Hand-over note after the visit to the spinning mill

The mill still feeds its blowroom by hand. They want an automatic bale opener: a machine that travels along rows of cotton bales standing on the floor, plucks small tufts from their tops and sends them by air into the mill's pipe. We expect to build 150 a year.

What they need:
- Working width 2,300 mm, output 1,200 kg/h, in small, even tufts.
- Rows 25 m long here; other mills have rows from 10 m upward to this length.
- Rows on both sides of the machine's lane. One is worked while people lay fresh bales in the other. Going from a finished row to a full one may take 90 s.
- Bales up to 1.5 m high. No more than 60 mm may be left on the floor.
- Headroom is 3.3 m. Nothing may sweep further than 3.8 m from the middle of the lane.
- Level concrete floor that may be drilled, but no pits or trenches. The whole line, with everything on the floor, may weigh 6 t.
- The mill's pipe is 300 mm outside diameter at one end of the lane. Its fan takes up to 1.5 m³/s and keeps the pipe just under room pressure.
- Supply 400 V three-phase; the motors may total 12.5 kW.
- Running day and night in air full of cotton fly.
- People walk beside it. It must stop before it hurts anyone, and nothing raised may come down on them if a part of its lift breaks. ISO 11111 applies.

Our works is a sheet-metal and welding shop for textile machinery. Its press brake takes 2.5 m. There is no money for casting patterns or moulds; for metal parts a simple die is acceptable only for small pieces used by the thousand.

## Design

**1. What the rows ask for**

1,200 kg/h is 0.33 kg/s. At 9 m/min over 2.3 m, with loosened cotton at about 250 kg/m³, each pass takes 4 mm: 0.15 × 2.3 × 0.004 × 250 = 0.35 kg/s. So the plucking head makes many light passes. It has to work from near the floor to above 1.5 m, and pass over full bales when it changes rows.

**2. One arm that turns**

A bridge over both rows would span 6.3 m, with rails outside the rows where bales are brought in. Two fixed arms need a second roller, lift and retaining drive: 7.4 kW more, against 12.5 kW allowed, and the idle arm hangs where people lay bales. I choose one arm on a tower that turns 180° on a chassis. The rows lie between 0.85 and 3.15 m from the lane's middle.

**3. From a moving machine into a fixed pipe**

A trailing hose of 250 mm bore would need over 25 m, dragged through the lane from the pipe at its end. Instead a galvanised duct, 298 high, lies on the floor between the rails. The chassis straddles it. A 260 slot in its top is closed by two 320-wide belts that wind onto reels before and behind the inlet. The tufts go from the hood through a suction shaft, fan and swivel into the duct.

The fan moves 1.3 m³/s at 1.4 kPa, which is 1.8 kW of air; at 55% efficiency it needs 3.3 of its 4 kW. The 248 bore gives 27 m/s, the duct about 12 m/s.

**4. The plucking head**

- The roller is 250 over the teeth and turns at 1,450 rpm, 19 m/s at the tips. Its 5.5 kW motor is rated at 35 N m, or 280 N at the teeth.
- Its 276 double teeth pluck in both directions. They are screwed on singly, so one broken tooth is one screw.
- They reach through 47 stainless grid bars at 50 pitch. Slots in the hood walls set the reach from 0 to 12 mm.
- A star roller on each side holds the bales down. At 28 rpm its 170 mm stars roll at 0.25 m/s, the top travel speed.

**5. Raising the arm over people**

Arm and slide are estimated at 860 kg, or 8.4 kN. Screws at 30% efficiency would need 13 kN × 0.05 m/s / 0.3 = 2.2 kW at the rated lift, beyond the supply, and their threads would gather fly. Two 16B chains need 0.65 kW.

- Torque: 13 kN × 61 mm = 794 N m, against the gearbox's 820. The load itself needs 515.
- Half of the 794 N m goes to each chain and twists the 40 mm shaft to 32 MPa, keyways aside. Each chain's 6.5 kN also pulls 0.10 m inside its bearing and bends the shaft to 103 MPa, reversed at every turn. Its fatigue at the keyways, and its strength when the brake bites, have to be worked out before release.
- Guide rollers stand 460 apart. With the weight taken at the arm's middle, 1.68 m from the chains, each carries 8.4 kN × 1.68 m / 0.46 m / 2 = 15 kN. Welded widths scatter, so each roller is shimmed to leave 0.2 mm a side.
- The arm hangs on a sliding comb in each chain. If a chain slackens, the comb drops, a sprung pawl falls into a rack of 25 pitch, and a switch stops the drives.
- If the gearbox fails, the falling arm keeps the chains taut and the pawls off the racks. So the lift shaft has its own overspeed brake, screwed to a bracket on the tower's floor. Lifting turns the shaft at 8 rpm; the brake bites within 30° of passing 20 rpm, after a fall of 33 mm, and slips at 1,000 N m. The 485 N m above the load's 515 stop the arm in 35 mm more. Each half of the shaft then takes 500 N m, or 40 MPa.

**6. Turning without tipping**

A slewing ring of 620 bore leaves its middle free for the air pipe and the leads. Arm weight × 2 m gives 17 kN m, about 4 kN on the most loaded of 24 M16 screws. Its seats are milled after welding.

The arm's inertia is 860 × (2² + 2.4²/12) = 3,850 kg m². Turning it to 12°/s in 2 s takes 400 N m, before friction and the tower's smaller share. The drive is rated at 800: 0.37 kW through 115:1 and a 6:1 ring.

Seven ballast plates, 560 kg at 0.44 m behind the axis, give 2.4 kN m. The centre of mass then lies an estimated 154 mm inside the rail. Hooks under the rail heads are the second safeguard. A sprung bolt locks the tower at each end.

**7. Track and travel**

Sections of 2.5 m suit the press brake and let the row length vary. The rail is two S355 flats on sleepers every 625. With the heaviest wheel taken as 15 kN, bending is 0.17 × 15,000 × 625 / 7,860 = 203 MPa. As the arm turns past a corner, one wheel takes about 16 kN, or 216 MPa, against 355 for S355. But every pass repeats the 203: the welded rail's fatigue isn't shown and must be calculated. Closer sleepers would lower the stress.

Rolling drag of 0.7 kN plus 0.9 kN for starting in 1 s makes 1.6 kN. The 0.75 kW drive is rated at 2.5 kN. The driven pair of wheels carries half of 34 kN, so it grips to 3.4 kN at a friction of 0.2. The chains run in cases that keep oil off the rails.

**8. Leads and safety**

- A gliding energy chain beside the duct feeds the chassis. For 180° the leads need no slip rings: they roll in a loop between air pipe and ring. A hanging loop feeds the arm.
- Three light barriers on each side of the take-off roller find the bales, one set for each direction of travel. Hinged guards and flaps yield and trip switches. These switches, those of doors and covers, and the stop buttons lie in one two-channel circuit that drops all drives. The turning arm's tip moves at 3.44 × 0.21 = 0.72 m/s at head height, and 800 N m take 1 s and 0.36 m to stop it: too late for a person. An area guard in this circuit must watch the row at work, and the whole sweep while the arm turns; its place has to be worked out.
- The flange bearings and the slewing ring are sealed. The cabinet has a gasket and filters.

**9. Making**

- Covers, ducts and hoods: steel sheet of 1.5 to 4 mm, laser cut and bent; no tooling.
- Frames: S235 and S355 plate, channel and box section, sawn, cut and welded.
- Shafts, wheels, hubs: turned or ground from bar.
- Tooth carriers: 3,450 a year, which earns a simple extrusion die; sawn from the aluminium bar, then bored.
- Teeth and stars: 41,400 and 13,800 a year, so they earn dies. The teeth are hardened to 55 HRC.
- Bought: motors, gearboxes, overspeed brake, bearings, ring, chains, belts, switchgear.

**10. Assembly and service**

1. Lay sleepers, weld rails, anchor the track, lay energy chain and duct.
2. Lower the dressed chassis, with its slewing ring, onto the rails; bolt on hooks and hang the guards.
3. Bolt on the tower; fit swivel and lift drives, fan, ballast and front panels.
4. Shim the slide and lower it into its guides; fit idler, chains, cabinet, back panel, doors and roof.
5. Bolt on the complete arm, then its covers.

Fan motor and impeller come out on one hatch. The swivel motor lifts out with its pinion. Doors lift off their hinges.

**11. Check against the brief**

The area guard called for in 8 and the swivel loop's energy chain in the weak spots are not in the model yet; both hold up its release, as do the belt reels' spring motor and the open sums here and in 5 and 7.

| Target | Verdict |
|---|---|
| Width 2,300 mm | Met: 23 carriers of 100 |
| 1,200 kg/h, even tufts | To be tested |
| 25 m row | Met: 27.6 m of travel; shorter in 2.5 m steps |
| Rows on both sides | Met: the tower turns 180° |
| Drilled floor, no pits | Met: all stands on the floor, held by screw anchors |
| Row change 90 s | Met by calculation: 33 s up, 17 s turning, 4 s down |
| Bales 1.5 m | Met: grid reaches 1,700; raised arm clears 1,690 |
| 60 mm left | Met: grid 35 to 47 above the floor |
| Headroom 3.3 m | Met: 2,957 mm |
| Sweep 3.8 m | Met: 3,441 mm |
| 6 t | Not shown yet: machine 3,500 and track 2,100 are estimates, together 5,600 kg; with 7% to spare, the parts' masses have to be added up |
| 300 mm pipe, 1.5 m³/s | Size and flow met: 300 stub, 1.3 m³/s. Pressure open: 29 m of duct lose about 0.02 × 29 / 0.33 × 0.6 × 12² = 150 Pa, which can lift the belts near the machine. They need holding down, or more suction, which the mill has yet to be asked for |
| 12.5 kW | Met: 5.5 + 4 + 1.5 + 0.75 + 2 × 0.37 |
| Running in fly | To be tested |
| Stopping, falling arm, ISO 11111 | Not met yet, for want of the area guard. All of it is to be tested, above all the drop catches, and the overspeed brake in a gearbox failure |

Weak spots, of which I accept only the welding on site:
- The belt reels are to be bought, but their frames fit only this deck, and their spring motor is not designed yet. We may have to build them; no release without that motor's design.
- The leads in the swivel loop have no carrier; pipe, deck and ring guide them. At 400 V a chafed one could light the fly, so they must run in a small energy chain; its fit has to be worked out.
- Rails are welded on site, which makes moving the line slow.
- 12 m/s in the duct must be proved with heavy tufts.

design.py (build123d, millimetres) builds the pieces and their assembly, and ends with product, the parts list, where each made piece names the folder of its shop programs. Its other words: bodies: what moves as one, the first standing still; joins: how the copies of a body hold; joints: a tree, each at 0 in the pose drawn; stops: copies that meet at the end of a range; couples: gears, screws, belts and cables; followers: pushed along until they touch; springs: their two ends; cables: drawn only; order: each copy with the way it comes from, and how far; show: about six seconds of the product at work; stands: false if it is held, hung or bolted down; mounted: what a wall, door or bench holds; bends: pressed aside as the other moves; yearly: how many are made in a year; spec: the ratings, loads, sizes and flows of such a product; drives: what moves each axis; tools: tool points with their payload. Part 1 of 6:

FILE: design.py
"""Rail-travelling automatic bale opener, 2,300 mm working width.

A chassis straddles the floor duct and carries a swivelling tower, on whose flat face the
take-off arm rises and falls. The origin lies on the floor under the swivel axis; the track
runs along y and the arm points to -x.
"""

from math import asin, atan2, cos, degrees, dist, pi, radians, sin, tan

from build123d import *


# ---------------------------------------------------------------- stock and standards
SKIN, SHEET, PLATE, HEAVY = 2, 3, 12, 20  # cut edges are broken 0.2 to 0.5 on the flat blank, and drawn square
FELT, SEAL_GAP = 12, 8.5  # soft felt seals are squeezed by 29%
STRIP_W, STRIP_T, RIVET_NUT_HOLE = 25, 8, {6: 9, 8: 11}  # tapped strips and rivet nuts give thin walls a full thread
SEAM = 3  # gap between neighbouring covers
CLEAR = {3: 3.4, 5: 5.5, 6: 6.6, 8: 9, 10: 11, 12: 13.5, 16: 17.5, 20: 22, 22: 22.5}  # ISO 273
KEYS = {28: (8, 7, 4), 30: (8, 7, 4), 38: (10, 8, 5), 40: (12, 8, 5), 44: (12, 8, 5)}  # DIN 6885: width, height, depth in the shaft
# Oval flange bearings UCFL 206, 208, X10 by bore: length, width, bolt spacing, bolt, foot, housing and overall height
UCFL = {30: (148, 80, 117, 12, 13, 31, 40), 40: (175, 100, 144, 12, 14, 36, 51), 50: (216, 133, 184, 16, 20, 44, 59)}
# ISO 606 chain drives: pitch, teeth, tip diameter, tooth width, roller, plate height, chain width, hub diameter and height, bore
CHAIN_16B, CHAIN_08B = (25.4, 15, 133, 16, 16, 21, 36, 80, 32, 40), (12.7, 24, 102, 7, 8.6, 12, 17, 60, 25, 30)
K6, H6 = 0.02, -0.01  # a shaft's allowance under a pressed bearing, and under what slides on
HUB_PRESS = 0.04  # undersize of a hub that is shrunk on a motor shaft
SHAFT_D, SHAFT_HOLE, KEY_L, SMALL_KEY_L, MOTOR_KEY_L, GEARBOX_KEY_L = 40, 50, 40, 22, 32, 110
PIPE_D, PIPE_WALL = 254, 3  # tuft pipes inside the machine
SWITCH_D, SWITCH_L = 18, 92  # M18 x 1 barrel, IEC 60947-5-2; its nut sets how far the nose stands out
SWITCH_NOSE, SWIVEL_NOSE, LIMIT_NOSE, SWITCH_GAP = 54, 32, 19, 4
SWITCH_TAIL = SWITCH_L - SWITCH_NOSE
TAB_T, TAB_W, SHORT_TAB, MARKER_TAB, LONG_TAB = 6, 40, 15, 40, 75
HINGE_D, HINGE_L, HINGE_PIN, HINGE_GAP, HINGE_STOP = 14, 50, 15, 9, (55.2, -22)
BUFFER_D, BUFFER_L = 40, 80.5
PANEL_THREAD, CAM_DEPTH, CAM_L, CAM_T, CAM_PLAY = 22, 38, 45, 4, 0.4

# ---------------------------------------------------------------- track
SECTION, SECTIONS, TRACK_START = 2500, 12, -7500  # 4 to 20 sections, to suit the bale rows
TRACK_END = TRACK_START + SECTIONS * SECTION
SECTION_YS = [TRACK_START + SECTION * (k + 0.5) for k in range(SECTIONS)]
SLEEPER_PITCH, SLEEPER_L, SLEEPER_W, SLEEPER_T, ANCHOR_X = 625, 1050, 80, 10, 437
SLEEPER_YS = [TRACK_START + SLEEPER_PITCH * k for k in range(4 * SECTIONS + 2)]  # one lies under each rail joint; the last carries the tray alone
DUCT_SCREW_YS, GUIDE_SCREW_YS = (-SLEEPER_PITCH, 0, SLEEPER_PITCH), [SLEEPER_PITCH * (k - 1.5) for k in range(4)]
RAIL_X, HEAD_W, WEB_W, RAIL_BAR = 500, 50, 25, 20
RAIL_TOP = SLEEPER_T + 2 * RAIL_BAR
DUCT_T, DUCT_X, CAP_X, SLOT_X, DUCT_TOP, LIP = 2.5, 200, 230, 130, 298, 80
BELT_X, BELT_T, SHOE_GAP = 160, 1, 2
TRAY_XS, TRAY_T, TRAY_H, TRAY_SCREW_XS = (-424, -202), 1.5, 35, (-405, -285)
TRAY_Z = SLEEPER_T + TRAY_T
FEED_X, FEED_Y, FEED_PORT, FIXED_END_Y, FEED_BEND_Y = sum(TRAY_SCREW_XS) / 2, SLEEPER_YS[0], (22, 65, 22), SLEEPER_YS[1], 12600
LINK_X, LINK_SIZE, LINK_ROOM, LINK_R, LINK_PLAY, GUIDE_TOP = -232, (54, 35), (38, 25), 80, 1.5, 80  # energy chain
TOW_Y, TOW_Z, TOW_W, TOW_L, TOW_SCREWS = 500, 88, 60, 600, [(-12, 15), (-12, 45)]
STAND_X, STAND_YS, STAND_W, STAND_WALL, STAND_H, STAND_ANCHORS = -900, (TRACK_START - 1100, TRACK_END + 2500), 60, 6, 1600, [(x, y) for x in (-75, 75) for y in (-75, 75)]
# Units on the control stands: height of the middle, then width, height and depth
MAIN_SWITCH, STOP_STATION, OPERATOR_PANEL, UNIT_EAR = (800, 160, 200, 110), (1100, 80, 80, 70), (1400, 320, 240, 90), 12
OUTLET_L, OUTLET_Y, MILL_PIPE, CLAMP_Y, CLAMP_SCREW_X = 450, -250, 300, -25, 120
STOP_L, STOP_YS, STOP_Z = 100, (TRACK_START + 250, TRACK_END - 100), 80
MARKER_X, MARKER_YS = 197, (-4800, 20800)

# ---------------------------------------------------------------- chassis
WHEEL_D, WHEEL_W, FLANGE_D, TREAD_W, WHEEL_BORE, WHEEL_Y = 200, 70, 224, 54, 44, 690
AXLE_Z = RAIL_TOP + WHEEL_D / 2
AXLE_D, AXLE_XS, WHEEL_PRESS, COLLAR_L, BOSS_D, TRAVEL_CHAIN_X = 50, (244, 597), 0.08, 18, 30, 561
CROSS_Z, CHAIN_TAKE_UP, CHAIN_JACK_Z, CHAIN_JACK_L = AXLE_Z + 10.5 * CHAIN_16B[0], 7, 335, 60
CASE_XS, CASE_R, CASE_POSTS, CASE_PILLARS = (537, 600), 82, [(-25, 270), (25, 270)], [(0, 235), (0, 325)]
CASE_ZS = (AXLE_Z - CASE_R, round(CROSS_Z) + CHAIN_TAKE_UP + CASE_R)
BEAM_X, BEAM_W, BEAM_H, BEAM_WALL, FRAME_Y = 355, 100, 160, 8, 905
SIDE_X, FRAME_T, BULKHEAD_X, NOTCH_X, NOTCH_Z, LINK_NOTCH = 390, 10, 560, 240, 312, (275, 100)
DECK_X, DECK_Z, DECK_T = 450, 548, 25
DECK_UNDER, COVER_TOP, BULKHEAD_Y = DECK_Z - DECK_T, DECK_Z + SKIN, FRAME_Y + FRAME_T
CHASSIS_X, CHASSIS_Y, COVER_EDGE = 625, 940, 30
COVER_SCREWS = [(x, y) for x in (-430, 430) for y in (-860, -520, 520, 860)]
GUARD_LEAN, GUARD_L, GUARD_HINGE_XS = 15, 538, (110, 520)
GUARD_BUFFER, GUARD_SWITCH, GUARD_CATCH = (400, 335), (555, 270), (585, -197)
CATCH_DEPTH = 90  # from a guard's outer face to the finger that holds it back
HOOK_SCREWS = [(-32, 105), (32, 105)]
REEL_Y, REEL_Z, REEL_D, COIL_D, REEL_SCREWS = 375, 410, 212, 160, [(x, y) for x in (-180, 180) for y in (-80, 80)]
HOLD_DOWN_Y, HOLD_DOWN_D, INLET_SHOE_Y = 235, 50, 218
HOLD_DOWN_AT = (HOLD_DOWN_Y - REEL_Y, DUCT_TOP + BELT_T + HOLD_DOWN_D / 2 - REEL_Z)
TRAVEL_DRIVE_X, GEARBOX_HALF, GEARBOX_SCREWS = 295, 70, [(u, v) for u in (-60, 60) for v in (-60, 60)]
TORQUE_EYE, BUSH_D, BUSH_L, TORQUE_LUG = (-155, -60), 40, 32, 60
BOX_L, BOX_EAR, BOX_PORT, BOX_PORT_H, CHASSIS_BOX = 280, 112, 75, 28, (50, 378)
PORTS = [22 * k - 125 for k in range(8)] + [65, 115]  # along a junction box: eight small sockets, then two for power
CROSSING_Y, CROSSING_Z, LOOP_HOLE_Y, LOOP_R, LOOP_SPREAD, HANGING_X = 840, 470, 90, 200, 18, -470  # cable ways
LOOP_SLOT, DECK_SLOT_AT, FLOOR_SLOT_AT = (64, 105, 15), (-LOOP_R, LOOP_HOLE_Y - 27), (LOOP_R, -27)
LOOP_BIGHTS = {-1: 85, 0: 75, 1: 61}  # half the width of the bight in each lane of the swivel loop
EARTH_OUT = 110  # from the middle of a junction box to its earth screw

# ---------------------------------------------------------------- swivel
MODULE, RING_TEETH, PINION_TEETH, BACKLASH = 6, 144, 24, 0.4
RACE_D, RING_BORE, OUTER_BOLT_R, INNER_BOLT_R, RING_BOLTS, RACE_H, RING_STEP = 730, 620, 395, 335, 24, 48, 8
SEAT_DEPTH, DECK_SEAT, FLOOR_SEAT = 3, (RACE_D / 2 + 0.9, 442), (RING_BORE / 2 - 0.1, 368)  # milled after welding; a seat's inner wall centres its ring
RING_Z = DECK_Z - SEAT_DEPTH
PINION_Y, PINION_Z, PINION_W = MODULE * (RING_TEETH + PINION_TEETH) / 2, 562, 28
SHAFT_END_L, SHAFT_END_KEY_L, SHOULDER_D = 60, 50, 40  # the gearmotor's shaft end is 30 x 60, with a key to DIN 6885
PINION_HUB_D, PINION_L = 60, SHAFT_END_L + 1  # longer than its seat, so that the end screw clamps it against the shoulder
ADAPTER_D, ADAPTER_T, ADAPTER_SCREW_R, PINION_HOLE = 260, 15, 112, 190
WASHER_T, KEY_HOLE_ANGLE = 4, 105
LOCK_Y, LOCK_D, LOCK_THREAD, LOCK_STROKE, LOCK_BITE = 680, 20, 30, 20, 17
JAW_W, JAW_H, JAW_RAMP, JAW_MOUTH = 60, 45, 30, 29
JAW_TOE = -JAW_W / 2 - JAW_H / tan(radians(JAW_RAMP))
SWIVEL_STOP_Y, SWIVEL_LUG, SWIVEL_BUFFER_H = 615, 40, 24
SWIVEL_STOP_X = SWIVEL_LUG / 2 + BUFFER_L
END_SWITCH_X = SWIVEL_STOP_X + 3.5  # a switch sees its stop once the bolt is over the jaw's mouth

# ---------------------------------------------------------------- tower
FACE_X, TOWER_BOTTOM, TOWER_TOP, ROOF_T = 600, 570, 2880, 4
DOOR_R, DOOR_ANGLE, BACK_EDGE = 775, 40, 40
DOOR_PEAK = DOOR_R / cos(radians(DOOR_ANGLE))
FACE_Y = DOOR_PEAK - FACE_X * tan(radians(DOOR_ANGLE))
FLOOR_UNDER, FLOOR_T = RING_Z + RACE_H + RING_STEP - SEAT_DEPTH, 30
FLOOR_Z, EAVES = FLOOR_UNDER + FLOOR_T, TOWER_TOP - ROOF_T
LATCH_Z, LATCH_IN, BEACON_Z, GRIP_Z, GRIP_Y, HEADER_Z, HEADER_RISE = 1722, 74, 2510, 2592, 280, 2780, 25
DOOR_HINGE_ZS, RIB_ZS = (800, 1410, 2030, 2640), (700, 1400, 2400, 2780)
GUIDE_W, GUIDE_WALL, COLUMN_Y, TIE, TIE_WALL, POST_W = 103, 12, 470, 50, 4, 100
GUIDE_X, GUIDE_BACK, POST_FRONT, COLUMN_OUT = GUIDE_W / 2 - FACE_X, GUIDE_W - FACE_X, FACE_X - SKIN - POST_W, COLUMN_Y + TIE / 2
TIE_ZS, TIE_L, BRACE_LEAN, BRACE_X = (1640, 2240), 1060, 13, 165
BACK_SCREW_ZS, HEADER_SCREW_ZS, PANEL_SCREW_ZS, PANEL_SCREW_X = (720, 1400, 2080, 2760), (2805, 2850), (730, 1300, 1500, 2110, 2720), -563
PANEL_ZS = (FLOOR_Z + 2, 1400)  # a short lower panel opens on the lift drive
ROOF_SCREW_XS, COWL_X, COWL_W, COWL_H, STOP_BUTTON_Z = (-440, 20, 440), -250, 400, 75, 1500
SMALL_COWL_AT, SMALL_COWL_W, SMALL_COWL_H = (20, -180), 80, 60
INTERLOCK_RUN = 105  # from the tower's corner to a door's switch
SHAFT_Y, SHAFT_DEPTH, MOUTH_Y, PANEL_Y = 150, 200, 120, 408
SHAFT_BACK = SKIN - FACE_X + SHAFT_DEPTH
RAMP_Z, CLEANING_D, SHAFT_PLUG = 745, 110, (125, 1080)
FAN_Z, FAN_X, IMPELLER_D, BLADES, HATCH_R, HATCH_T, FAN_BACK_T, DISC_X, DISC_T = 1180, 130, 350, 6, 210, 12, 6, 115, 5
BLADE_W, EYE_D, HATCH_SCREWS = 230, 250, 12
FAN_HUB_D, FAN_HUB_XS, FAN_SCREW_X, TONGUE_L, TONGUE_LEAN = 80, (80, 126), 98, 342, 60
BALLAST_XS, BALLAST_Y, BALLAST_T, BALLASTS, BALLAST_RODS = (250, 590), 435, 40, 7, [(420, -300), (420, 300)]
CABINET_X, CABINET_ZS, CABINET_DEPTH, CABINET_SCREW_X, GLAND_Y, GLAND_T = 280, (1590, 2390), 160, 235, -572, 4
CABINET_Y = -COLUMN_OUT - TIE
GLAND_XS = [36 * (k - 6.5) for k in range(14)]
FRONT_GLAND_Y = GLAND_Y - 40
GLANDS = [(x, GLAND_Y) for x in GLAND_XS] + [(x, FRONT_GLAND_Y) for x in (-234, 54, 108, 240)]
GASKET_T, GASKET_GAP, SILL_W, LID_FLANGE = 4, 2.8, 20, 24  # the foam is squeezed by 30%
LID_SCREW_X, LID_SCREW_ZS, SILL_SCREW_XS, SILL_ZS = 266, (1660, 1880, 2100, 2320), (-120, 120), (CABINET_ZS[0] + SILL_W / 2, CABINET_ZS[1] - SILL_W / 2)
FLANGE_SCREWS = [(s * LID_SCREW_X, z) for s in (-1, 1) for z in LID_SCREW_ZS]
LID_SCREWS = FLANGE_SCREWS + [(x, z) for x in SILL_SCREW_XS for z in SILL_ZS]
FILTER_W, FILTER_Y, FILTER_ZS = 124, -CABINET_DEPTH / 2, (2300, 1800)
DIN_ZS, DIN_L, DIN_SCREW_X, BREAKER_XS = (1690, 1810, 1960, 2130), 500, 240, [56 * (k - 3.5) for k in range(8)]
CONTACTOR_XS, RELAY_X, SUPPLY_X = (-205, -158, -55, -8, 39), 112, 190
RESISTOR_AT, RESISTOR_EAR = (-170, 2320), 74
BOARD_L, BOARD_W, BOARD_T, BOARD_AT, BOARD_HOLES = 140, 90, 1.6, (0, 2315), [(x, y) for x in (-65, 0, 65) for y in (-40, 40)]

# ---------------------------------------------------------------- lift
LIFT_RANGE = (-380, 1280)
LIFT_X, LIFT_CHAIN_Y, LIFT_DRIVE_Y, LIFT_CENTRES = -260, 395.5, -268, 77.5 * CHAIN_16B[0]
BRACKET_FOOT = TORQUE_LUG - TORQUE_EYE[1]
LIFT_Z = FLOOR_Z + BRACKET_FOOT
IDLER_Z = LIFT_Z + LIFT_CENTRES
LIFT_BEARING_Y, LIFT_SHAFT_Y, TAKE_UP_X, TAKE_UP_GAP = COLUMN_Y + HEAVY / 2, 535, 45, 30
IDLER_Y, IDLER_WASHER_D = COLUMN_Y - HEAVY / 2, 46  # the idler's bearings lie on the inner faces of their plates, close to the sprockets
SLEEVE_D, SLEEVE_WALL = 22, 4
LIFT_MOTOR_L, ENCODER_PORT = 480, 28
LIFT_BRAKE_Y, LIFT_BRAKE_D, LIFT_BRAKE_T, LIFT_BRAKE_HUB = 208, 190, 48, 116  # overspeed brake: mounting face, housing, and end of its hub
CHEEK_Y, CHEEK_ZS, CHEEK_BACK, LUG_ZS, LUG_X, GUIDE_ROLLER_ZS, GUIDE_ROLLER_D = 415, (1018, 1480), -470, (1180, 1300), -222, (1060, 1520), 77.7
GUIDE_ROLLER_H, GUIDE_ROLLER_W, GUIDE_COLLAR, GUIDE_STUD_L, SIDE_PLAY = 46, 30, 10, 24, 0.2
COMB_X, KEEPER_X, LUG_Z, LUG_SCREW = -289, -344, LIFT_Z + 20 * CHAIN_16B[0], 24
CABLE_SLOT_Z, LIFT_STOP_H, LIFT_STOPS = 1370, 10, [(GUIDE_X, y) for y in (-CHEEK_Y - HEAVY / 2, CHEEK_Y + HEAVY / 2)]
CABLE_SLOT, CABLE_SLOT_X, STOP_BLOCK_H, STOP_SCREW_X = (215, 44, 15), -612, 30, 20
STOP_BLOCK_Z = EAVES - STOP_BLOCK_H
ROOT_BOLT_Y, ROOT_BOLT_ZS, DOWEL_Z = 388, (1045, 1105, 1395, 1450), 1250
COMB_KEY, COMB_TOE, COMB_SCREW_Z, SLACK_X, END_PLAY = (16, 60), (55, -22), 16, -246, 2  # the end play takes up the tolerance of rolled plate
PAWL_X, PAWL_NOSE, FEELER, FEELER_D, SPRING_Z, SPRING_XS = -422, (-46, -100), (122, 86), 12, 1200, (-420, -378)
PAWL_T, PIVOT_D, PIVOT_HEAD_D, PIVOT_HEAD_T = 25, 44, 56, 8
CHEEK_OUT = CHEEK_Y + HEAVY
# Guides and slide are measured once welded; each roller is then shimmed, 0 to 4 in steps of 0.1, to leave SIDE_PLAY where the guides are closest
GUIDE_SHIM_T = COLUMN_OUT - GUIDE_WALL - SIDE_PLAY - GUIDE_ROLLER_H - CHEEK_OUT
PAWL_Y, PIVOT_L = CHEEK_OUT + (PAWL_T + END_PLAY) / 2, PAWL_T + END_PLAY + PIVOT_HEAD_T
SEAT_SCREW, SPRING_D, SPRING_WIRE, SPRING_FREE, COMB_SLOT = 18, 14, 1.6, 62, 28
RACK_H, RACK_TOOTH, RACK_LAND, RACK_PITCH, RACK_START, RACK_TEETH, RACK_Y = 25, 8, 8, 25, 757, 69, 450.5
# The pawl's nose seats in the rack before the comb reaches the end of its slot, so the feeler never carries the arm
PAWL_SWING = degrees(asin((PAWL_X - GUIDE_BACK - RACK_H + RACK_TOOTH) / dist((0, 0), PAWL_NOSE)) - atan2(-PAWL_NOSE[0], -PAWL_NOSE[1]))

# ---------------------------------------------------------------- arm
BACK_X, ROOT_X, TIP_X, END_T, SHOE_L, NOSE_X = -632, -800, -3200, 15, 166, -3425
ARM_X, ARM_L, TIP_FACE = (ROOT_X + TIP_X) / 2, ROOT_X - TIP_X, TIP_X - SHOE_L
ARM_Y, ROOT_Y, SKIRT_Y, NOSE_Y = 420, 445, 500, 330
ROOT_TOP, SLOPE, SHELF_Z, KNEE_Z, HEM_Z, SHOE_Z, SHOE_R, SKIRT_CUT = 1530, 10, 945, 715, 560, 410, 130, 56
ROOT_KNEE_Z = KNEE_Z - (KNEE_Z - HEM_Z) * (ROOT_Y - ARM_Y) / (SKIRT_Y - ARM_Y)
FLAP_HINGE_Z, FLAP_HINGE_XS, COVER_HINGE_RUNS = SHELF_Z - COVER_EDGE - SEAM / 2, (-1100, -367, 367, 1100), (100, 850, 1600, 2340)
BUTTON_XS, COVER_LATCH_Z, SONAR_Z = (-530, 530), SHELF_Z + LONG_TAB, 795
ROOT_SCREW_ZS, TIP_SCREW_ZS, SHOE_SCREW_Z = (800, 1400), (800, 1040), 551
PLUG_D, SHOE_PLUGS = 24, [(-280, 495), (100, 510), (100, 455)]  # oiling holes for the chains, plugged against fingers
FLAP_BUFFER_Z, FLAP_CATCH_Z, FLAP_SWITCH, FLAP_BRACKET_T = 800, 870, (55, 324, 808), 8
ROOT_BACK_X, COVER_POSTS = BACK_X - 4, [(y, z) for y in (-428, 428) for z in (690, 810, 930)]
CAP_XS, CAP_Z, CAP_H, SIGHT_D = (-722, BACK_X), 967, 156, 60  # cap over the root cover's sight hole
CAP_SCREWS = [(BACK_X - 20, CAP_Z + s * 58) for s in (-1, 1)]
HOOD_Y, HOOD_FOOT_Y, HOOD_ZS, THROAT_ZS = 125, 190, (600, 680, 760), (1130, 1430)
HOOD_PLUG, BLEED_X, BLEED_ZS = (300, 1100), 1090, range(1180, 1321, 20)
SLIDE_X, BLIND_T, BLIND_D, CASSETTE_R, BLIND_REACH, BLIND_SCREWS = SKIN - FACE_X - SEAL_GAP, 2, 76, 40, 57, [(-80, 58), (80, 58)]
SLAT_T, SLAT_PITCH = 1.5, 16
BLIND_X, BLIND_ZS = -FACE_X - CASSETTE_R, (THROAT_ZS[0] - SHEET - STRIP_T - BLIND_REACH, THROAT_ZS[1] + SHEET + STRIP_T + BLIND_REACH)
BLIND_END_ZS, BLIND_SCREW_Y = (FLOOR_Z + 15, HEADER_Z + HEADER_RISE + 30), MOUTH_Y + 10
WORK_W, GRID_PITCH, TIP_D, ROLLER_Z = 2300, 50, 250, 540
LANES = WORK_W // GRID_PITCH
CORE_D, CORE_WALL, CORE_L, PLUG_L = 159, 6.5, 2340, 20
CORE_SEAT = CORE_D - 2 * CORE_WALL + 0.6  # ground in each end of the tube
CARRIER_D, CARRIER_L, GROOVES, GROOVE_R, STAGGER, WOBBLE = 190, 2 * GRID_PITCH, 12, 92, 7.5, 14
CARRIER_BORE, DOG_D, DOG_ANGLES = CORE_D + 0.06, 5.5, [180 / GROOVES + 120 * k for k in range(3)]  # a sliding fit; three dog points drive and clock each carrier
TOOTH_T, TOOTH_W, TOOTH_FOOT, TOOTH_SCREW, TOOTH_BEND = 2.5, 20, 23, 14, 4
GRID_R, GRID_DEPTH, GRID_W, GRID_ANGLE, GRID_KNEE_R = 114, 12, 8, 55, 40
HOLDER_T, HOLDER_H, HOLDER_Z, HOLDER_XS, PENETRATION = 12, 50, 635, (-1075, -375, 375, 1075), (-5, 7)
STAR_Y, STAR_Z, STAR_D, STAR_ROOT_D, STAR_POINTS, STAR_TUBE_D, STAR_TUBE_WALL = 20 * CHAIN_08B[0], 500, 170, 130, 8, 101.6, 3
STAR_CHAIN_OUT, STAR_DRIVE_Z = 87, STAR_Z + 56 * CHAIN_08B[0]
TENSIONER_Z, TENSIONER_Y, TENSIONER_SCREWS, TENSIONER_RUN = 690, 150, [(-14, 48), (14, 48)], 20
MOTOR_AT, PULLEY_D, PULLEY_X, PULLEY_W = (275, 1250), 165, -704, 40
SPIGOT_H, BELT_TAKE_UP, JACK_X, JACK_Z, JACK_L = 4, 12, ROOT_X - 15, 1090, 90
BEAMS = [(s * y, z) for s in (-1, 1) for y, z in ((150, 434), (356, 478), (396, 542))]  # light barriers A, B, C for each direction
ARM_BOX_Z, TERMINAL_BACK, SHELF_HOLE_Y = 850, 150, 265
# Flange motors to IEC 60072 B14: body diameter, length, bolt circle, bolt, spigot, shaft diameter and length
ROLLER_MOTOR, FAN_MOTOR = (258, 450, 165, 10, 130, 38, 120), (220, 340, 130, 8, 110, 28, 60)
SWIVEL_MOTOR, STAR_MOTOR = (160, 440, 165, 10, 130, 30, 80), (150, 380, 130, 8, 110, 30, 90)

X, Y, Z = Vector(1, 0, 0), Vector(0, 1, 0), Vector(0, 0, 1)
CUT, BOTH = Mode.SUBTRACT, (-1, 1)


# ---------------------------------------------------------------- features
def polar(r, angle):
    return r * cos(radians(angle)), r * sin(radians(angle))


def bolt_circle(r, count, first=0):
    return [polar(r, first + 360 * k / count) for k in range(count)]


def symmetric(half):
    """A whole outline from its half at positive u."""
    return [*half, *[(-u, *rest) for u, *rest in reversed(half)]]


def oblong(u0, u1, v0, v1, r=0):
    return [(u0, v0, r), (u1, v0, r), (u1, v1, r), (u0, v1, r)]


def centred(w, h, r, u=0, v=0):
    return oblong(u - w / 2, u + w / 2, v - h / 2, v + h / 2, r)


def corner_arc(before, corner, after, r):
    """Start, middle and end of the arc that rounds a corner."""
    a, b = (before - corner).normalized(), (after - corner).normalized()
    half = radians(a.get_angle(b)) / 2
    return corner + a * (r / tan(half)), corner + (a + b).normalized() * (r / sin(half) - r), corner + b * (r / tan(half))


def outline(corners):
    """A sketch through corners (u, v) or (u, v, radius)."""
    points = [Vector(*c[:2]) for c in corners]
    runs = [corner_arc(points[k - 1], points[k], points[(k + 1) % len(points)], c[2]) if any(c[2:]) else (points[k],) for k, c in enumerate(corners)]
    edges = []
    for run, following in zip(runs, runs[1:] + runs[:1]):
        if len(run) == 3:
            edges.append(Edge.make_three_point_arc(*run))
        edges.append(Edge.make_line(run[-1], following[0]))
    return Face(Wire(edges))


def folded(line, t):
    """Section of a sheet that lies to the left of a line; a bend's inner radius is t, or the corner's third figure."""
    points = [Vector(*c[:2]) for c in line]
    ways = [(b - a).normalized() for a, b in zip(points, points[1:])]
    near, far = [], []
    for k, point in enumerate(points):
        a, b = ways[max(k - 1, 0)], ways[min(k, len(ways) - 1)]
        other = point + Z.cross(a + b) * (t / (1 + a.dot(b)))
        inner, turn = (line[k][2:] or (t,))[0], a.cross(b).Z
        near.append((point.X, point.Y, 0 if a is b else inner + t * (turn > 0)))
        far.append((other.X, other.Y, 0 if a is b else inner + t * (turn < 0)))
    return near + far[::-1]


def across(axis, at):
    """The sketch plane square to an axis, and that axis: "x" has (y, z), "y" has (x, z) and "z" has (x, y)."""
    return {"x": (Plane.YZ.offset(at), X), "y": (Plane.XZ.offset(-at), Y), "z": (Plane.XY.offset(at), Z)}[axis]


def prism(axis, corners, start, end, mode=Mode.ADD):
    plane, way = across(axis, start)
    extrude(plane * outline(corners), amount=end - start, dir=way, mode=mode)


def block(x0, x1, y0, y1, z0, z1, r=0, mode=Mode.ADD):
    prism("z", oblong(x0, x1, y0, y1, r), z0, z1, mode)


def boss(axis, d, start, end, spots=((0, 0),), mode=Mode.ADD):
    plane, way = across(axis, start)
    extrude([plane * Pos(*spot) * Face(Wire.make_circle(d / 2)) for spot in spots], amount=end - start, dir=way, mode=mode)


def holes(axis, d, start, end, spots=((0, 0),)):
    boss(axis, d, start, end, spots, CUT)


def box_section(axis, w, h, wall, start, end):
    """Hollow section to EN 10219."""
    prism(axis, oblong(-w / 2, w / 2, -h / 2, h / 2, 2 * wall), start, end)
    prism(axis, oblong(wall - w / 2, w / 2 - wall, wall - h / 2, h / 2 - wall, wall), start, end, CUT)


def turned(profile, mode=Mode.ADD):
    """Revolves corners (radius, z) about z."""
    revolve(Plane.XZ * outline(profile), Axis.Z, mode=mode)


def stepped(start, steps, bore=0, lead=1):
    """Profile of a shaft or hub from steps (diameter, end), with a lead-in on every outer edge."""
    profile, z = [], start
    for k, (d, end) in enumerate(steps):
        rises, falls = k == 0 or d > steps[k - 1][0], k == len(steps) - 1 or d > steps[k + 1][0]
        profile += [(d / 2 - lead, z), (d / 2, z + lead)] if rises else [(d / 2, z)]
        profile += [(d / 2, end - lead), (d / 2 - lead, end)] if falls else [(d / 2, end)]
        z = end
    r = bore / 2
    return profile + ([(r + lead, z), (r, z - lead), (r, start + lead), (r + lead, start)] if bore else [(0, z), (0, start)])


def key_slot(d, z, length, mode=Mode.SUBTRACT):
    """Seat of a parallel key on the +x side of a shaft along z; added, it is the key itself."""
    w, h, depth = KEYS[d]
    extrude(Plane.YZ.offset(d / 2 - depth) * Pos(0, z) * slot_face(length, w), amount=h, dir=X, mode=mode)


def slot_face(length, width):
    with BuildSketch() as slot:
        SlotOverall(length, width, rotation=90)
    return slot.face()


def keyway_depth(d):
    """From the axis to the floor of a hub's keyway."""
    return d / 2 + KEYS[d][1] - KEYS[d][2] + 0.3


def keyway(d, start, end):
    block(0, keyway_depth(d), -KEYS[d][0] / 2, KEYS[d][0] / 2, start, end, mode=CUT)


def gear_face(teeth):
    """Involute spur gear, 20 degrees, with a tooth on +x."""
    pitch_r = MODULE * teeth / 2
    base_r, tip_r = pitch_r * cos(radians(20)), pitch_r + MODULE

    def involute(r):
        roll = ((r / base_r) ** 2 - 1) ** 0.5
        return degrees(roll - atan2(roll, 1))

    def flank(r, middle, side):
        return Vector(*polar(r, middle + side * (90 / teeth - degrees(BACKLASH / 2 / pitch_r) + involute(pitch_r) - involute(r))))

    def root(slope, middle, side):
        """Point of the fillet that the hob's rounded tip leaves."""
        tip, depth = MODULE / 4, MODULE
        land = pi * MODULE / 4 + BACKLASH / 2 - depth * tan(radians(20)) - tip / cos(radians(20))
        run, (down, out) = depth * tan(radians(slope)), polar(tip, slope)
        return Vector(pitch_r - depth - down, -side * (run + out)).rotate(Axis.Z, middle + side * (180 / teeth + degrees((run - land) / pitch_r)))

    edges = []
    for k in range(teeth):
        a = 360 * k / teeth
        for side in BOTH:
            edges.append(Edge.make_three_point_arc(*[root(slope, a, side) for slope in (0, 45, 70)]))
            edges.append(Edge.make_three_point_arc(root(70, a, side), flank(pitch_r, a, side), flank(tip_r, a, side)))
        edges.append(Edge.make_line(flank(tip_r, a, -1), flank(tip_r, a, 1)))
        edges.append(Edge.make_line(root(0, a, 1), root(0, a + 360 / teeth, -1)))
    return Face(Wire.combine(edges)[0])


def pitch_radius(chain):
    return chain[0] / sin(pi / chain[1]) / 2


def arm_top(x, below=0):
    """Height of the arm's sloping back, or of a plane that lies so far below it."""
    return ROOT_TOP + (x - ROOT_X) * tan(radians(SLOPE)) - below / cos(radians(SLOPE))


def on_lip(run):
    """Plan point on the flat lip of a door, so far from the tower's corner."""
    return FACE_X - run * cos(radians(DOOR_ANGLE)), FACE_Y + run * sin(radians(DOOR_ANGLE))


def chain_back(chain):
    """From a sprocket's axis to the outer edge of its chain."""
    return pitch_radius(chain) + chain[5] / 2


def upright_slots(d, play, t, spots):
    """Slots through a plate that is square to x, which give so much play up and down."""
    extrude([Plane.YZ * Pos(*spot) * slot_face(d + 2 * play, d) for spot in spots], amount=t, dir=X, mode=CUT)


def tower_plan(x, inset):
    peak = DOOR_PEAK - inset / cos(radians(DOOR_ANGLE))
    y = peak - x * tan(radians(DOOR_ANGLE))
    return [(x, -y), (x, y), (0, peak, DOOR_R - inset), (-x, y), (-x, -y), (0, -peak, DOOR_R - inset)]


# ---------------------------------------------------------------- track pieces
def make_sleeper():
    with BuildPart() as p:
        block(-SLEEPER_L / 2, SLEEPER_L / 2, -SLEEPER_W / 2, SLEEPER_W / 2, 0, SLEEPER_T)
        holes("z", CLEAR[12], 0, SLEEPER_T, [(s * ANCHOR_X, 0) for s in BOTH])
        holes("z", 8, 0, SLEEPER_T, [(x, 0) for x in (0, *TRAY_SCREW_XS)])
    return p.part


def make_rail_web():
    with BuildPart() as p:
        block(-WEB_W / 2, WEB_W / 2, -SECTION / 2, SECTION / 2, 0, RAIL_BAR)
    return p.part


def make_rail_head():
    with BuildPart() as p:
        block(-HEAD_W / 2, HEAD_W / 2, -SECTION / 2, SECTION / 2, 0, RAIL_BAR)
    return p.part


def make_duct_trough():
    rim = DUCT_TOP - 2 * DUCT_T
    with BuildPart() as p:
        prism("y", folded(symmetric([(6 - CAP_X, rim), (-DUCT_X, rim), (-DUCT_X, SLEEPER_T)]), DUCT_T), -SECTION / 2, SECTION / 2)
        holes("z", CLEAR[8], SLEEPER_T, SLEEPER_T + DUCT_T, [(0, y) for y in DUCT_SCREW_YS])
    return p.part


def make_duct_cap():
    with BuildPart() as p:
        prism("y", folded([(CAP_X, -LIP), (CAP_X, 0), (SLOT_X, 0)], DUCT_T), -SECTION / 2, SECTION / 2)
    return p.part


def make_cable_tray():
    x0, x1 = TRAY_XS
    with BuildPart() as p:
        prism("y", folded([(x0, TRAY_H), (x0, 0), (x1, 0), (x1, TRAY_H)], TRAY_T), -SLEEPER_PITCH, SLEEPER_PITCH)
        holes("z", CLEAR[8], 0, TRAY_T, [(x, y) for x in TRAY_SCREW_XS for y in GUIDE_SCREW_YS[1:3]])
    return p.part


def make_chain_guide():
    """With the duct's wall it forms the trough in which the energy chain glides on itself"""
    wall = LINK_X - LINK_SIZE[0] / 2 - LINK_PLAY
    with BuildPart() as p:
        prism("y", folded([(TRAY_SCREW_XS[1] - 15, 0), (wall, 0), (wall, GUIDE_TOP - TRAY_Z)], TRAY_T), -SECTION / 2, SECTION / 2)
        holes("z", CLEAR[8], 0, TRAY_T, [(TRAY_SCREW_XS[1], y) for y in GUIDE_SCREW_YS])
    return p.part


def unit_ears(unit):
    return [(0, s * (unit[2] / 2 + UNIT_EAR)) for s in BOTH]


def make_control_stand():
    """One stands beyond each end of the track, outside the arm's sweep"""
    with BuildPart() as p:
        box_section("z", STAND_W, STAND_W, STAND_WALL, SLEEPER_T, STAND_H)
        holes("y", 6, -STAND_W / 2, 0, [(0, unit[0] + z) for unit in (MAIN_SWITCH, STOP_STATION, OPERATOR_PANEL) for _, z in unit_ears(unit)])
    return p.part


def make_stand_foot():
    with BuildPart() as p:
        block(-100, 100, -100, 100, 0, SLEEPER_T, r=15)
        holes("z", CLEAR[12], 0, SLEEPER_T, STAND_ANCHORS)
    return p.part


def outlet_line():
    return [(0, DUCT_TOP), (-OUTLET_L, DUCT_TOP), (-OUTLET_L, 200), (OUTLET_Y, SLEEPER_T), (0, SLEEPER_T)]


def make_outlet_wrap():
    """Turns the air up into the mill's pipe"""
    with BuildPart() as p:
        prism("x", folded(outlet_line()[1:], DUCT_T), DUCT_T - DUCT_X, DUCT_X - DUCT_T)
    return p.part


def make_outlet_top():
    with BuildPart() as p:
        block(DUCT_T - DUCT_X, DUCT_X - DUCT_T, DUCT_T - OUTLET_L, 0, DUCT_TOP - DUCT_T, DUCT_TOP)
        holes("z", MILL_PIPE - 2 * PIPE_WALL, DUCT_TOP - DUCT_T, DUCT_TOP, [(0, OUTLET_Y)])
        holes("z", CLEAR[6], DUCT_TOP - DUCT_T, DUCT_TOP, [(s * CLAMP_SCREW_X, CLAMP_Y) for s in BOTH])
    return p.part


def make_outlet_cheek():
    with BuildPart() as p:
        prism("x", outlet_line(), -DUCT_T / 2, DUCT_T / 2)
    return p.part


def pipe(d, wall, length):
    with BuildPart() as p:
        boss("z", d, 0, length)
        holes("z", d - 2 * wall, 0, length)
    return p.part


def make_outlet_stub():
    return pipe(MILL_PIPE, PIPE_WALL, 150)


def make_duct_end():
    with BuildPart() as p:
        prism("x", folded([(2 * CLAMP_Y, DUCT_TOP - DUCT_T), (-DUCT_T, DUCT_TOP - DUCT_T), (-DUCT_T, SLEEPER_T)], DUCT_T), -DUCT_X, DUCT_X)
        holes("z", CLEAR[6], DUCT_TOP - DUCT_T, DUCT_TOP, [(s * CLAMP_SCREW_X, CLAMP_Y) for s in BOTH])
    return p.part


def cover_belt(length):
    """The length that lies on the duct, from its clamp to its hold-down roller; the turn up to the reel is left off"""
    with BuildPart() as p:
        block(-BELT_X, BELT_X, 2 * CLAMP_Y, length - HOLD_DOWN_Y + 10, 0, BELT_T)
        holes("z", CLEAR[6], 0, BELT_T, [(s * CLAMP_SCREW_X, CLAMP_Y) for s in BOTH])
    return p.part


def make_near_belt():
    return cover_belt(-TRACK_START)


def make_far_belt():
    return cover_belt(TRACK_END)


def make_belt_clamp():
    with BuildPart() as p:
        block(-BELT_X, BELT_X, -20, 20, 0, TAB_T, r=5)
        holes("z", CLEAR[6], 0, TAB_T, [(s * CLAMP_SCREW_X, 0) for s in BOTH])
    return p.part


def make_end_stop():
    with BuildPart() as p:
        block(-20, 20, -STOP_L, 0, -30, 30)
        holes("y", 8, -16, 0)
    return p.part


# ---------------------------------------------------------------- chassis pieces
def bearing_bolts(bore, u, v):
    return [(u + s * UCFL[bore][2] / 2, v) for s in BOTH]


def make_wheel_beam():
    with BuildPart() as p:
        box_section("y", BEAM_W, BEAM_H, BEAM_WALL, -FRAME_Y, FRAME_Y)
        for y in (-WHEEL_Y, WHEEL_Y):
            holes("x", AXLE_D + 4, -BEAM_W / 2, BEAM_W / 2, [(y, 0)])
            holes("x", BOSS_D + 0.2, -BEAM_W / 2, BEAM_W / 2, bearing_bolts(AXLE_D, y, 0))
    return p.part


def make_bearing_boss():
    """Welded through the wheel beam, so that the bearings' bolts draw on solid steel."""
    with BuildPart() as p:
        boss("z", BOSS_D, -BEAM_W / 2, BEAM_W / 2)
        for s in BOTH:
            holes("z", 16, s * BEAM_W / 2, s * (BEAM_W / 2 - 28))
    return p.part


def make_chassis_side():
    with BuildPart() as p:
        prism("x", oblong(-FRAME_Y, FRAME_Y, AXLE_Z + BEAM_H / 2, DECK_UNDER), 0, PLATE)
        for y0, y1 in ((-570, -20), (190, 740)):
            prism("x", oblong(y0, y1, 280, 510, 30), 0, PLATE, CUT)
        holes("x", SHAFT_HOLE, 0, PLATE, symmetric([(CROSSING_Y, CROSSING_Z)]))
        holes("x", 24, 0, PLATE, [(TORQUE_EYE[0] - WHEEL_Y, CROSS_Z + TORQUE_EYE[1])])  # a key reaches the torque arm's bolt
        upright_slots(SHAFT_HOLE, CHAIN_TAKE_UP, PLATE, [(-WHEEL_Y, CROSS_Z)])
        upright_slots(CLEAR[12], CHAIN_TAKE_UP, PLATE, bearing_bolts(SHAFT_D, -WHEEL_Y, CROSS_Z))
        holes("x", 6, 0, PLATE, [(CHASSIS_BOX[0], CHASSIS_BOX[1] + s * BOX_EAR) for s in BOTH])
        holes("x", 8, 0, PLATE, [(CHASSIS_BOX[0] + EARTH_OUT, CHASSIS_BOX[1] - PORTS[3])])
    return p.part


def make_nut_plate():
    """Lies behind the slots and clamps a bearing of the cross shaft"""
    with BuildPart() as p:
        block(-90, 90, -40, 40, -FRAME_T, 0, r=10)
        holes("z", SHAFT_HOLE, -FRAME_T, 0)
        holes("z", 12, -FRAME_T, 0, bearing_bolts(SHAFT_D, 0, 0))
    return p.part


def case_plate():
    prism("x", oblong(-CASE_R, CASE_R, *CASE_ZS, CASE_R - 4), 0, SKIN)


def make_case_back():
    with BuildPart() as p:
        case_plate()
        holes("x", 76, 0, SKIN, [(0, AXLE_Z)])
        upright_slots(SHAFT_D + 6, CHAIN_TAKE_UP, SKIN, [(0, CROSS_Z)])
        holes("x", CLEAR[6], 0, SKIN, CASE_POSTS)
    return p.part


def make_case_lid():
    with BuildPart() as p:
        case_plate()
        holes("x", CLEAR[6], 0, SKIN, CASE_PILLARS)
    return p.part


def make_case_wall():
    """Half of the band round a travel chain."""
    half = (CASE_ZS[1] - CASE_ZS[0]) / 2
    with BuildPart() as p:
        prism("x", folded(symmetric([(CASE_R, 0), (CASE_R, half, CASE_R - 4 - SKIN)]), SKIN), CASE_XS[0] + SKIN - CASE_XS[1], 0)
    return p.part


def pillar(length):
    with BuildPart() as p:
        boss("z", 20, -length, 0)
        holes("z", 6, -16, 0)
    return p.part


def make_case_pillar():
    return pillar(CASE_XS[1] - CASE_XS[0] - SKIN)


def make_tow_arm():
    """Pulls and pushes the energy chain's moving end; it stops short of the duct's cap, so that the chassis lifts off"""
    with BuildPart() as p:
        block(BEAM_W / 2 - BEAM_X - LINK_X, -CAP_X - SEAM - LINK_X, 0, TOW_W, 0, STRIP_T)
        holes("z", CLEAR[6], 0, STRIP_T, TOW_SCREWS)
    return p.part


def make_bulkhead():
    foot = AXLE_Z - BEAM_H / 2
    with BuildPart() as p:
        prism("y", symmetric([(NOTCH_X, NOTCH_Z, 8), (NOTCH_X, LINK_NOTCH[1]), (*LINK_NOTCH, 8), (LINK_NOTCH[0], foot), (BULKHEAD_X, foot), (BULKHEAD_X, DECK_UNDER)]), 0, FRAME_T)
        holes("y", CLEAR[12], 0, FRAME_T, symmetric([(RAIL_X + x, z) for x, z in HOOK_SCREWS]))
        holes("y", 8, 0, FRAME_T, symmetric([GUARD_BUFFER]))
    return p.part


def deck_plate():
    with BuildPart() as p:
        block(-DECK_X, DECK_X, -BULKHEAD_Y, BULKHEAD_Y, 0, DECK_T, r=10)
        holes("z", PIPE_D + 0.3, 0, DECK_T)
        prism("z", centred(*LOOP_SLOT, *DECK_SLOT_AT), 0, DECK_T, CUT)
    return p.part


def make_deck():
    with BuildPart() as p:
        add(deck_plate())
        turned(oblong(*DECK_SEAT, DECK_T - SEAT_DEPTH, DECK_T), CUT)
        holes("z", 16, 0, DECK_T, bolt_circle(OUTER_BOLT_R, RING_BOLTS))
        holes("z", 8, 0, DECK_T, COVER_SCREWS + [(x, s * REEL_Y + y) for s in BOTH for x, y in REEL_SCREWS])
    return p.part


def guard_stops():
    """A screw beside the outer hinge keeps each guard on its pins."""
    return [Rot(0, 0, a) * Pos(0, CHASSIS_Y) * Rot(GUARD_LEAN, 0, 0) * Pos(s * (GUARD_HINGE_XS[1] + HINGE_STOP[0]), 0, HINGE_STOP[1]) * Rot(-90, 0, 0) for a in (180, 0) for s in BOTH]


def make_deck_cover():
    drop, out = polar(COVER_EDGE, GUARD_LEAN)
    with BuildPart() as p:
        prism("x", folded(symmetric([(CHASSIS_Y + out, -drop), (CHASSIS_Y, 0)]), SKIN), 6 - CHASSIS_X, CHASSIS_X - 6)
        prism("y", folded(symmetric([(CHASSIS_X, -20), (CHASSIS_X, 0)]), SKIN), 15 - FRAME_Y, FRAME_Y - 15)
        holes("z", 890, -SKIN, 0)
        holes("z", CLEAR[8], -SKIN, 0, COVER_SCREWS)
        for s in BOTH:
            prism("z", oblong(JAW_TOE - 8, JAW_W / 2 + 8, s * (LOCK_Y - JAW_W / 2 - 8), s * (LOCK_Y + JAW_W / 2 + 8), 5), -SKIN, 0, CUT)
            prism("z", centred(JAW_W + 16, SWIVEL_LUG + 16, 5, SWIVEL_STOP_X + JAW_W / 2, s * SWIVEL_STOP_Y), -SKIN, 0, CUT)
        with Locations(*guard_stops()):
            Hole(RIVET_NUT_HOLE[6] / 2, SHEET)
    return p.part


def make_guard_right():
    """Collision guard: z runs up its slanted face from the deck's edge."""
    top = -COVER_EDGE - HINGE_GAP
    with BuildPart() as p:
        prism("z", folded([(CHASSIS_X, -173), (CHASSIS_X, 0), (SEAM / 2, 0)], SKIN), -GUARD_L, top)
        prism("x", [(-50, top), (-173, top), (-173, -492)], 0, CHASSIS_X, CUT)
        prism("x", [(-173, -492), (-173, -GUARD_L), (-14, -GUARD_L)], 0, CHASSIS_X, CUT)
        prism("y", [(0, -246), (NOTCH_X, -246, 5), (NOTCH_X, -435, 5), (555, -435, 30), (555, -GUARD_L), (0, -GUARD_L)], -SKIN, 0, CUT)
    return p.part


def mirrored(part, plane):
    with BuildPart() as p:
        mirror(part, about=plane)
    return p.part


def make_guard_left():
    return mirrored(make_guard_right(), Plane.YZ)


def make_guard_catch():
    """Holds a guard or flap back against its rubber spring"""
    back = CATCH_DEPTH + 24
    with BuildPart() as p:
        prism("z", [(10, -SKIN), (-10, -SKIN), (-10, -CATCH_DEPTH, 3), (-39, -CATCH_DEPTH, 3), (-39, -back, 3), (10, -back, 8)], -TAB_T / 2, TAB_T / 2)
    return p.part


def make_rail_hook():
    """Sweeps the rail and keeps the chassis from lifting; it stands further off the head than the flanges, which guide"""
    head, web, under, over = HEAD_W / 2 + 5, WEB_W / 2 + 5, RAIL_TOP - RAIL_BAR - 3, RAIL_TOP + 3
    with BuildPart() as p:
        prism("y", [(head, over), (head, under), (web, under), (web, 15), (50, 15, 6), (50, 128, 6), (-50, 128, 6), (-50, over, 6)], 0, PLATE)
        holes("y", CLEAR[12], 0, PLATE, HOOK_SCREWS)
    return p.part


WHEEL_PROFILE = stepped(-WHEEL_W / 2, [(FLANGE_D, WHEEL_W / 2)], WHEEL_BORE)


def make_wheel():
    with BuildPart() as p:
        turned(WHEEL_PROFILE)
        turned(oblong(WHEEL_D / 2, FLANGE_D / 2, -TREAD_W / 2, TREAD_W / 2), CUT)
        keyway(WHEEL_BORE, -WHEEL_W / 2, WHEEL_W / 2)
    return p.part


AXLE_PROFILE = stepped(AXLE_XS[0], [(AXLE_D + K6, RAIL_X - WHEEL_W / 2), (WHEEL_BORE + WHEEL_PRESS, RAIL_X + WHEEL_W / 2), (SHAFT_D, AXLE_XS[1])])
AXLE_KEYS = [(WHEEL_BORE, RAIL_X, KEY_L), (SHAFT_D, TRAVEL_CHAIN_X + 12, KEY_L)]
CROSS_KEYS = [(SHAFT_D, TRAVEL_DRIVE_X, GEARBOX_KEY_L), *[(SHAFT_D, s * (TRAVEL_CHAIN_X + 12), KEY_L) for s in BOTH]]
LIFT_KEYS = [*[(SHAFT_D, y, GEARBOX_KEY_L) for y in (LIFT_DRIVE_Y, LIFT_BRAKE_Y + LIFT_BRAKE_HUB / 2)], *[(SHAFT_D, s * (LIFT_CHAIN_Y + 12), KEY_L) for s in BOTH]]
CROSS_PROFILE, LIFT_PROFILE = [stepped(-end, [(SHAFT_D + H6, end)], lead=0.4) for end in (AXLE_XS[1], LIFT_SHAFT_Y)]  # ground to 40 h6


def shaft(profile, keys=()):
    with BuildPart() as p:
        turned(profile)
        for key in keys:
            key_slot(*key)
    return p.part


def make_axle():
    return shaft(AXLE_PROFILE, AXLE_KEYS)


def make_cross_shaft():
    return shaft(CROSS_PROFILE, CROSS_KEYS)


def fork(foot, top):
    """Plate that is open at the top, so that a dressed shaft drops in."""
    return symmetric([(95, -foot), (95, top, 10), (SHAFT_HOLE / 2, top, 5), (SHAFT_HOLE / 2, -SHAFT_HOLE / 2, 20)])

def make_torque_bracket():
    """Torque arm: the gearbox rides on its shaft and leans on a rubber bush"""
    u, v = TORQUE_EYE
    with BuildPart() as p:
        prism("z", [(82, v - 34, 15), (82, 82, 15), (-82, 82, 15), (u - 36, v + 16, 30), (u - 36, v - 34, 30)], 0, PLATE)
        holes("z", 64, 0, PLATE)
        holes("z", CLEAR[12], 0, PLATE, GEARBOX_SCREWS)
        holes("z", BUSH_D, 0, PLATE, [TORQUE_EYE])
    return p.part


def make_torque_lug():
    with BuildPart() as p:
        prism("z", symmetric([(30, -TORQUE_LUG), (30, 28, 25)]), -HEAVY, 0)
        holes("z", 16, -HEAVY, 0)
    return p.part


def make_inlet_pipe():
    return pipe(PIPE_D, PIPE_WALL, FLOOR_UNDER - 2 - (DUCT_TOP + SHOE_GAP + SHEET))


def make_inlet_shoe():
    with BuildPart() as p:
        block(-BELT_X, BELT_X, -INLET_SHOE_Y, INLET_SHOE_Y, 0, SHEET, r=10)
        holes("z", PIPE_D - 2 * PIPE_WALL, 0, SHEET)
    return p.part


def make_swivel_seal():
    return pipe(PIPE_D + 40, 20, FELT)


def make_seal_flange():
    """Backs the swivel's felt ring"""
    return pipe(PIPE_D + 40, 19.8, TAB_T)


def tab(reach, hole):
    """Lug with its hole on the origin and its welded foot at y = -reach."""
    with BuildPart() as p:
        prism("z", symmetric([(TAB_W / 2, -reach), (TAB_W / 2, TAB_W / 2, 18)]), -TAB_T, 0)
        holes("z", hole, -TAB_T, 0)
    return p.part


def make_short_switch_tab():
    return tab(SHORT_TAB, SWITCH_D)


def make_switch_tab():
    return tab(MARKER_TAB, SWITCH_D)


def make_long_switch_tab():
    return tab(LONG_TAB, SWITCH_D)


def make_door_keeper():
    """The door shuts on its finger and the latch's tongue swings in behind; x runs along the door's lip, y out of it."""
    def on_guide(x):
        return x, (COLUMN_OUT - on_lip(LATCH_IN + x)[1]) / cos(radians(DOOR_ANGLE))

    outer, inner = -SKIN - CAM_PLAY, CAM_PLAY - CAM_DEPTH
    with BuildPart() as p:
        prism("z", [on_guide(-36), on_guide(-12), (-12, inner), (12, inner, 5), (12, outer, 3), (-36, outer, 8)], -TAB_T / 2, TAB_T / 2)
    return p.part


def make_cover_keeper():
    """Stands on the shelf between the shut cover and its latch's tongue."""
    outer, inner = -SKIN - CAM_PLAY, CAM_PLAY - CAM_DEPTH
    with BuildPart() as p:
        prism("x", [(-60, 0), (-20, 0), (-20, 17), (outer, 17, 3), (outer, 55, 3), (inner, 55, 5), (inner, 22)], -TAB_T / 2, TAB_T / 2)
    return p.part


# ---------------------------------------------------------------- tower pieces
def motor_seat(axis, motor, start, end, u=0, v=0):
    holes(axis, motor[4] + 0.5, start, end, [(u, v)])
    holes(axis, CLEAR[motor[3]], start, end, [(u + a, v + b) for a, b in bolt_circle(motor[2] / 2, 4, 45)])


def floor_plate():
    with BuildPart() as p:
        prism("z", tower_plan(FACE_X - SKIN, 8), 0, FLOOR_T)
        holes("z", PIPE_D - 2 * PIPE_WALL, 0, FLOOR_T)
        holes("z", PINION_HOLE, 0, FLOOR_T, [(0, PINION_Y)])
        prism("z", centred(*LOOP_SLOT, *FLOOR_SLOT_AT), 0, FLOOR_T, CUT)
    return p.part


ADAPTER_SCREWS = [(x, PINION_Y + y) for x, y in bolt_circle(ADAPTER_SCREW_R, 4, 45)]


def make_tower_floor():
    with BuildPart() as p:
        add(floor_plate())
        turned(oblong(*FLOOR_SEAT, 0, SEAT_DEPTH), CUT)
        holes("z", 25, 0, FLOOR_T, bolt_circle(OUTER_BOLT_R, 2, KEY_HOLE_ANGLE))  # a key reaches each ring bolt as the tower turns
        holes("z", 10, 0, FLOOR_T, ADAPTER_SCREWS)
        holes("z", 20, 0, FLOOR_T, BALLAST_RODS)
        holes("z", 8, 0, FLOOR_T, LIFT_STOPS)
        holes("z", LOCK_THREAD, 0, FLOOR_T, [(0, -LOCK_Y)])
        holes("z", SWITCH_D, 0, FLOOR_T, symmetric([(END_SWITCH_X, -SWIVEL_STOP_Y)]))
        with Locations(*[(x, y, FLOOR_T) for x, y in bolt_circle(INNER_BOLT_R, RING_BOLTS)]):
            CounterSinkHole(CLEAR[16] / 2, 16.8, counter_sink_angle=90)
    return p.part


def make_motor_adapter():
    """Screwed down from above, so that the swivel gearmotor lifts out with its pinion; the play in its holes sets the backlash."""
    with BuildPart() as p:
        boss("z", ADAPTER_D, 0, ADAPTER_T)
        motor_seat("z", SWIVEL_MOTOR, 0, ADAPTER_T)
        holes("z", CLEAR[10], 0, ADAPTER_T, bolt_circle(ADAPTER_SCREW_R, 4, 45))
    return p.part


PINION_PROFILE = stepped(0, [(MODULE * (PINION_TEETH + 2), PINION_W), (PINION_HUB_D, PINION_L)], SWIVEL_MOTOR[5])


def make_pinion():
    """Slides over its key by hand, H7 on h6, so that no fitting force passes through the gearmotor's bearings."""
    with BuildPart() as p:
        turned(PINION_PROFILE)
        extrude(gear_face(PINION_TEETH), amount=PINION_L, dir=Z, mode=Mode.INTERSECT)
        keyway(SWIVEL_MOTOR[5], 0, PINION_L)
    return p.part


def make_pinion_washer():
    return pipe(44, (44 - CLEAR[10]) / 2, WASHER_T)


def make_lock_jaw():
    """The locking bolt rides up its ramp and drops into the countersunk hole."""
    half = JAW_W / 2
    with BuildPart() as p:
        prism("y", [(JAW_TOE, 0), (half, 0), (half, JAW_H), (-half, JAW_H)], -half, half)
        with Locations((0, 0, JAW_H)):
            CounterSinkHole((LOCK_D + 1) / 2, JAW_MOUTH / 2, counter_sink_angle=90)
    return p.part


def make_swivel_stop():
    with BuildPart() as p:
        block(0, JAW_W, -SWIVEL_LUG / 2, SWIVEL_LUG / 2, 0, JAW_H)
        holes("x", 8, 0, 16, [(0, SWIVEL_BUFFER_H)])
    return p.part


def make_swivel_lug():
    """Hangs under the tower and meets a buffer at each end of the swivel."""
    with BuildPart() as p:
        prism("z", centred(SWIVEL_LUG, SWIVEL_LUG, 0), -SWIVEL_LUG, 0)
    return p.part


def make_guide_right():
    with BuildPart() as p:
        block(-GUIDE_W / 2, GUIDE_W / 2, -TIE, 0, FLOOR_Z, EAVES)
        block(GUIDE_WALL - GUIDE_W / 2, GUIDE_W / 2 - GUIDE_WALL, -TIE, -GUIDE_WALL, FLOOR_Z, EAVES, mode=CUT)
        holes("x", 6, -GUIDE_W / 2, 0, [(-TIE / 2, z) for z in HEADER_SCREW_ZS])
        holes("y", CLEAR[10], -GUIDE_WALL, 0, symmetric([(STOP_SCREW_X, STOP_BLOCK_Z + STOP_BLOCK_H / 2)]))
    return p.part


def make_guide_left():
    return mirrored(make_guide_right(), Plane.XZ)


def make_stop_block():
    """Closes the top of a guide once the slide is in, and carries its upper stop."""
    with BuildPart() as p:
        block(-37.5, 37.5, -68, 0, 0, STOP_BLOCK_H)
        holes("y", 10, -22, 0, symmetric([(STOP_SCREW_X, STOP_BLOCK_H / 2)]))
        holes("z", 8, 0, 14, [(0, LIFT_STOPS[1][1] - COLUMN_OUT + GUIDE_WALL)])
    return p.part


def make_post():
    with BuildPart() as p:
        box_section("z", POST_W, TIE, TIE_WALL, FLOOR_Z, EAVES)
        holes("x", RIVET_NUT_HOLE[6], 0, POST_W / 2, [(0, z) for z in BACK_SCREW_ZS])
    return p.part


def make_top_tie():
    with BuildPart() as p:
        box_section("x", TIE, TIE, TIE_WALL, GUIDE_BACK, POST_FRONT)
        holes("z", SLEEVE_D + 0.2, -TIE / 2, TIE / 2, [(LIFT_X + s * TAKE_UP_X, 0) for s in BOTH])
        holes("z", RIVET_NUT_HOLE[8], 0, TIE / 2, [(x, 0) for x in ROOF_SCREW_XS])
    return p.part


def make_tie_sleeve():
    """Keeps a draw screw from crushing the tie."""
    return pipe(SLEEVE_D, SLEEVE_WALL, TIE)


def make_side_tie():
    with BuildPart() as p:
        box_section("x", TIE, TIE, TIE_WALL, -TIE_L / 2, TIE_L / 2)
        holes("y", RIVET_NUT_HOLE[8], 0, TIE / 2, [(k * CABINET_SCREW_X, 0) for k in (-1, 0, 1)])
    return p.part


def make_back_tie():
    with BuildPart() as p:
        box_section("y", TIE, TIE, TIE_WALL, TIE / 2 - COLUMN_Y, COLUMN_Y - TIE / 2)
        holes("z", 5, -TIE / 2, 0)  # vent
    return p.part
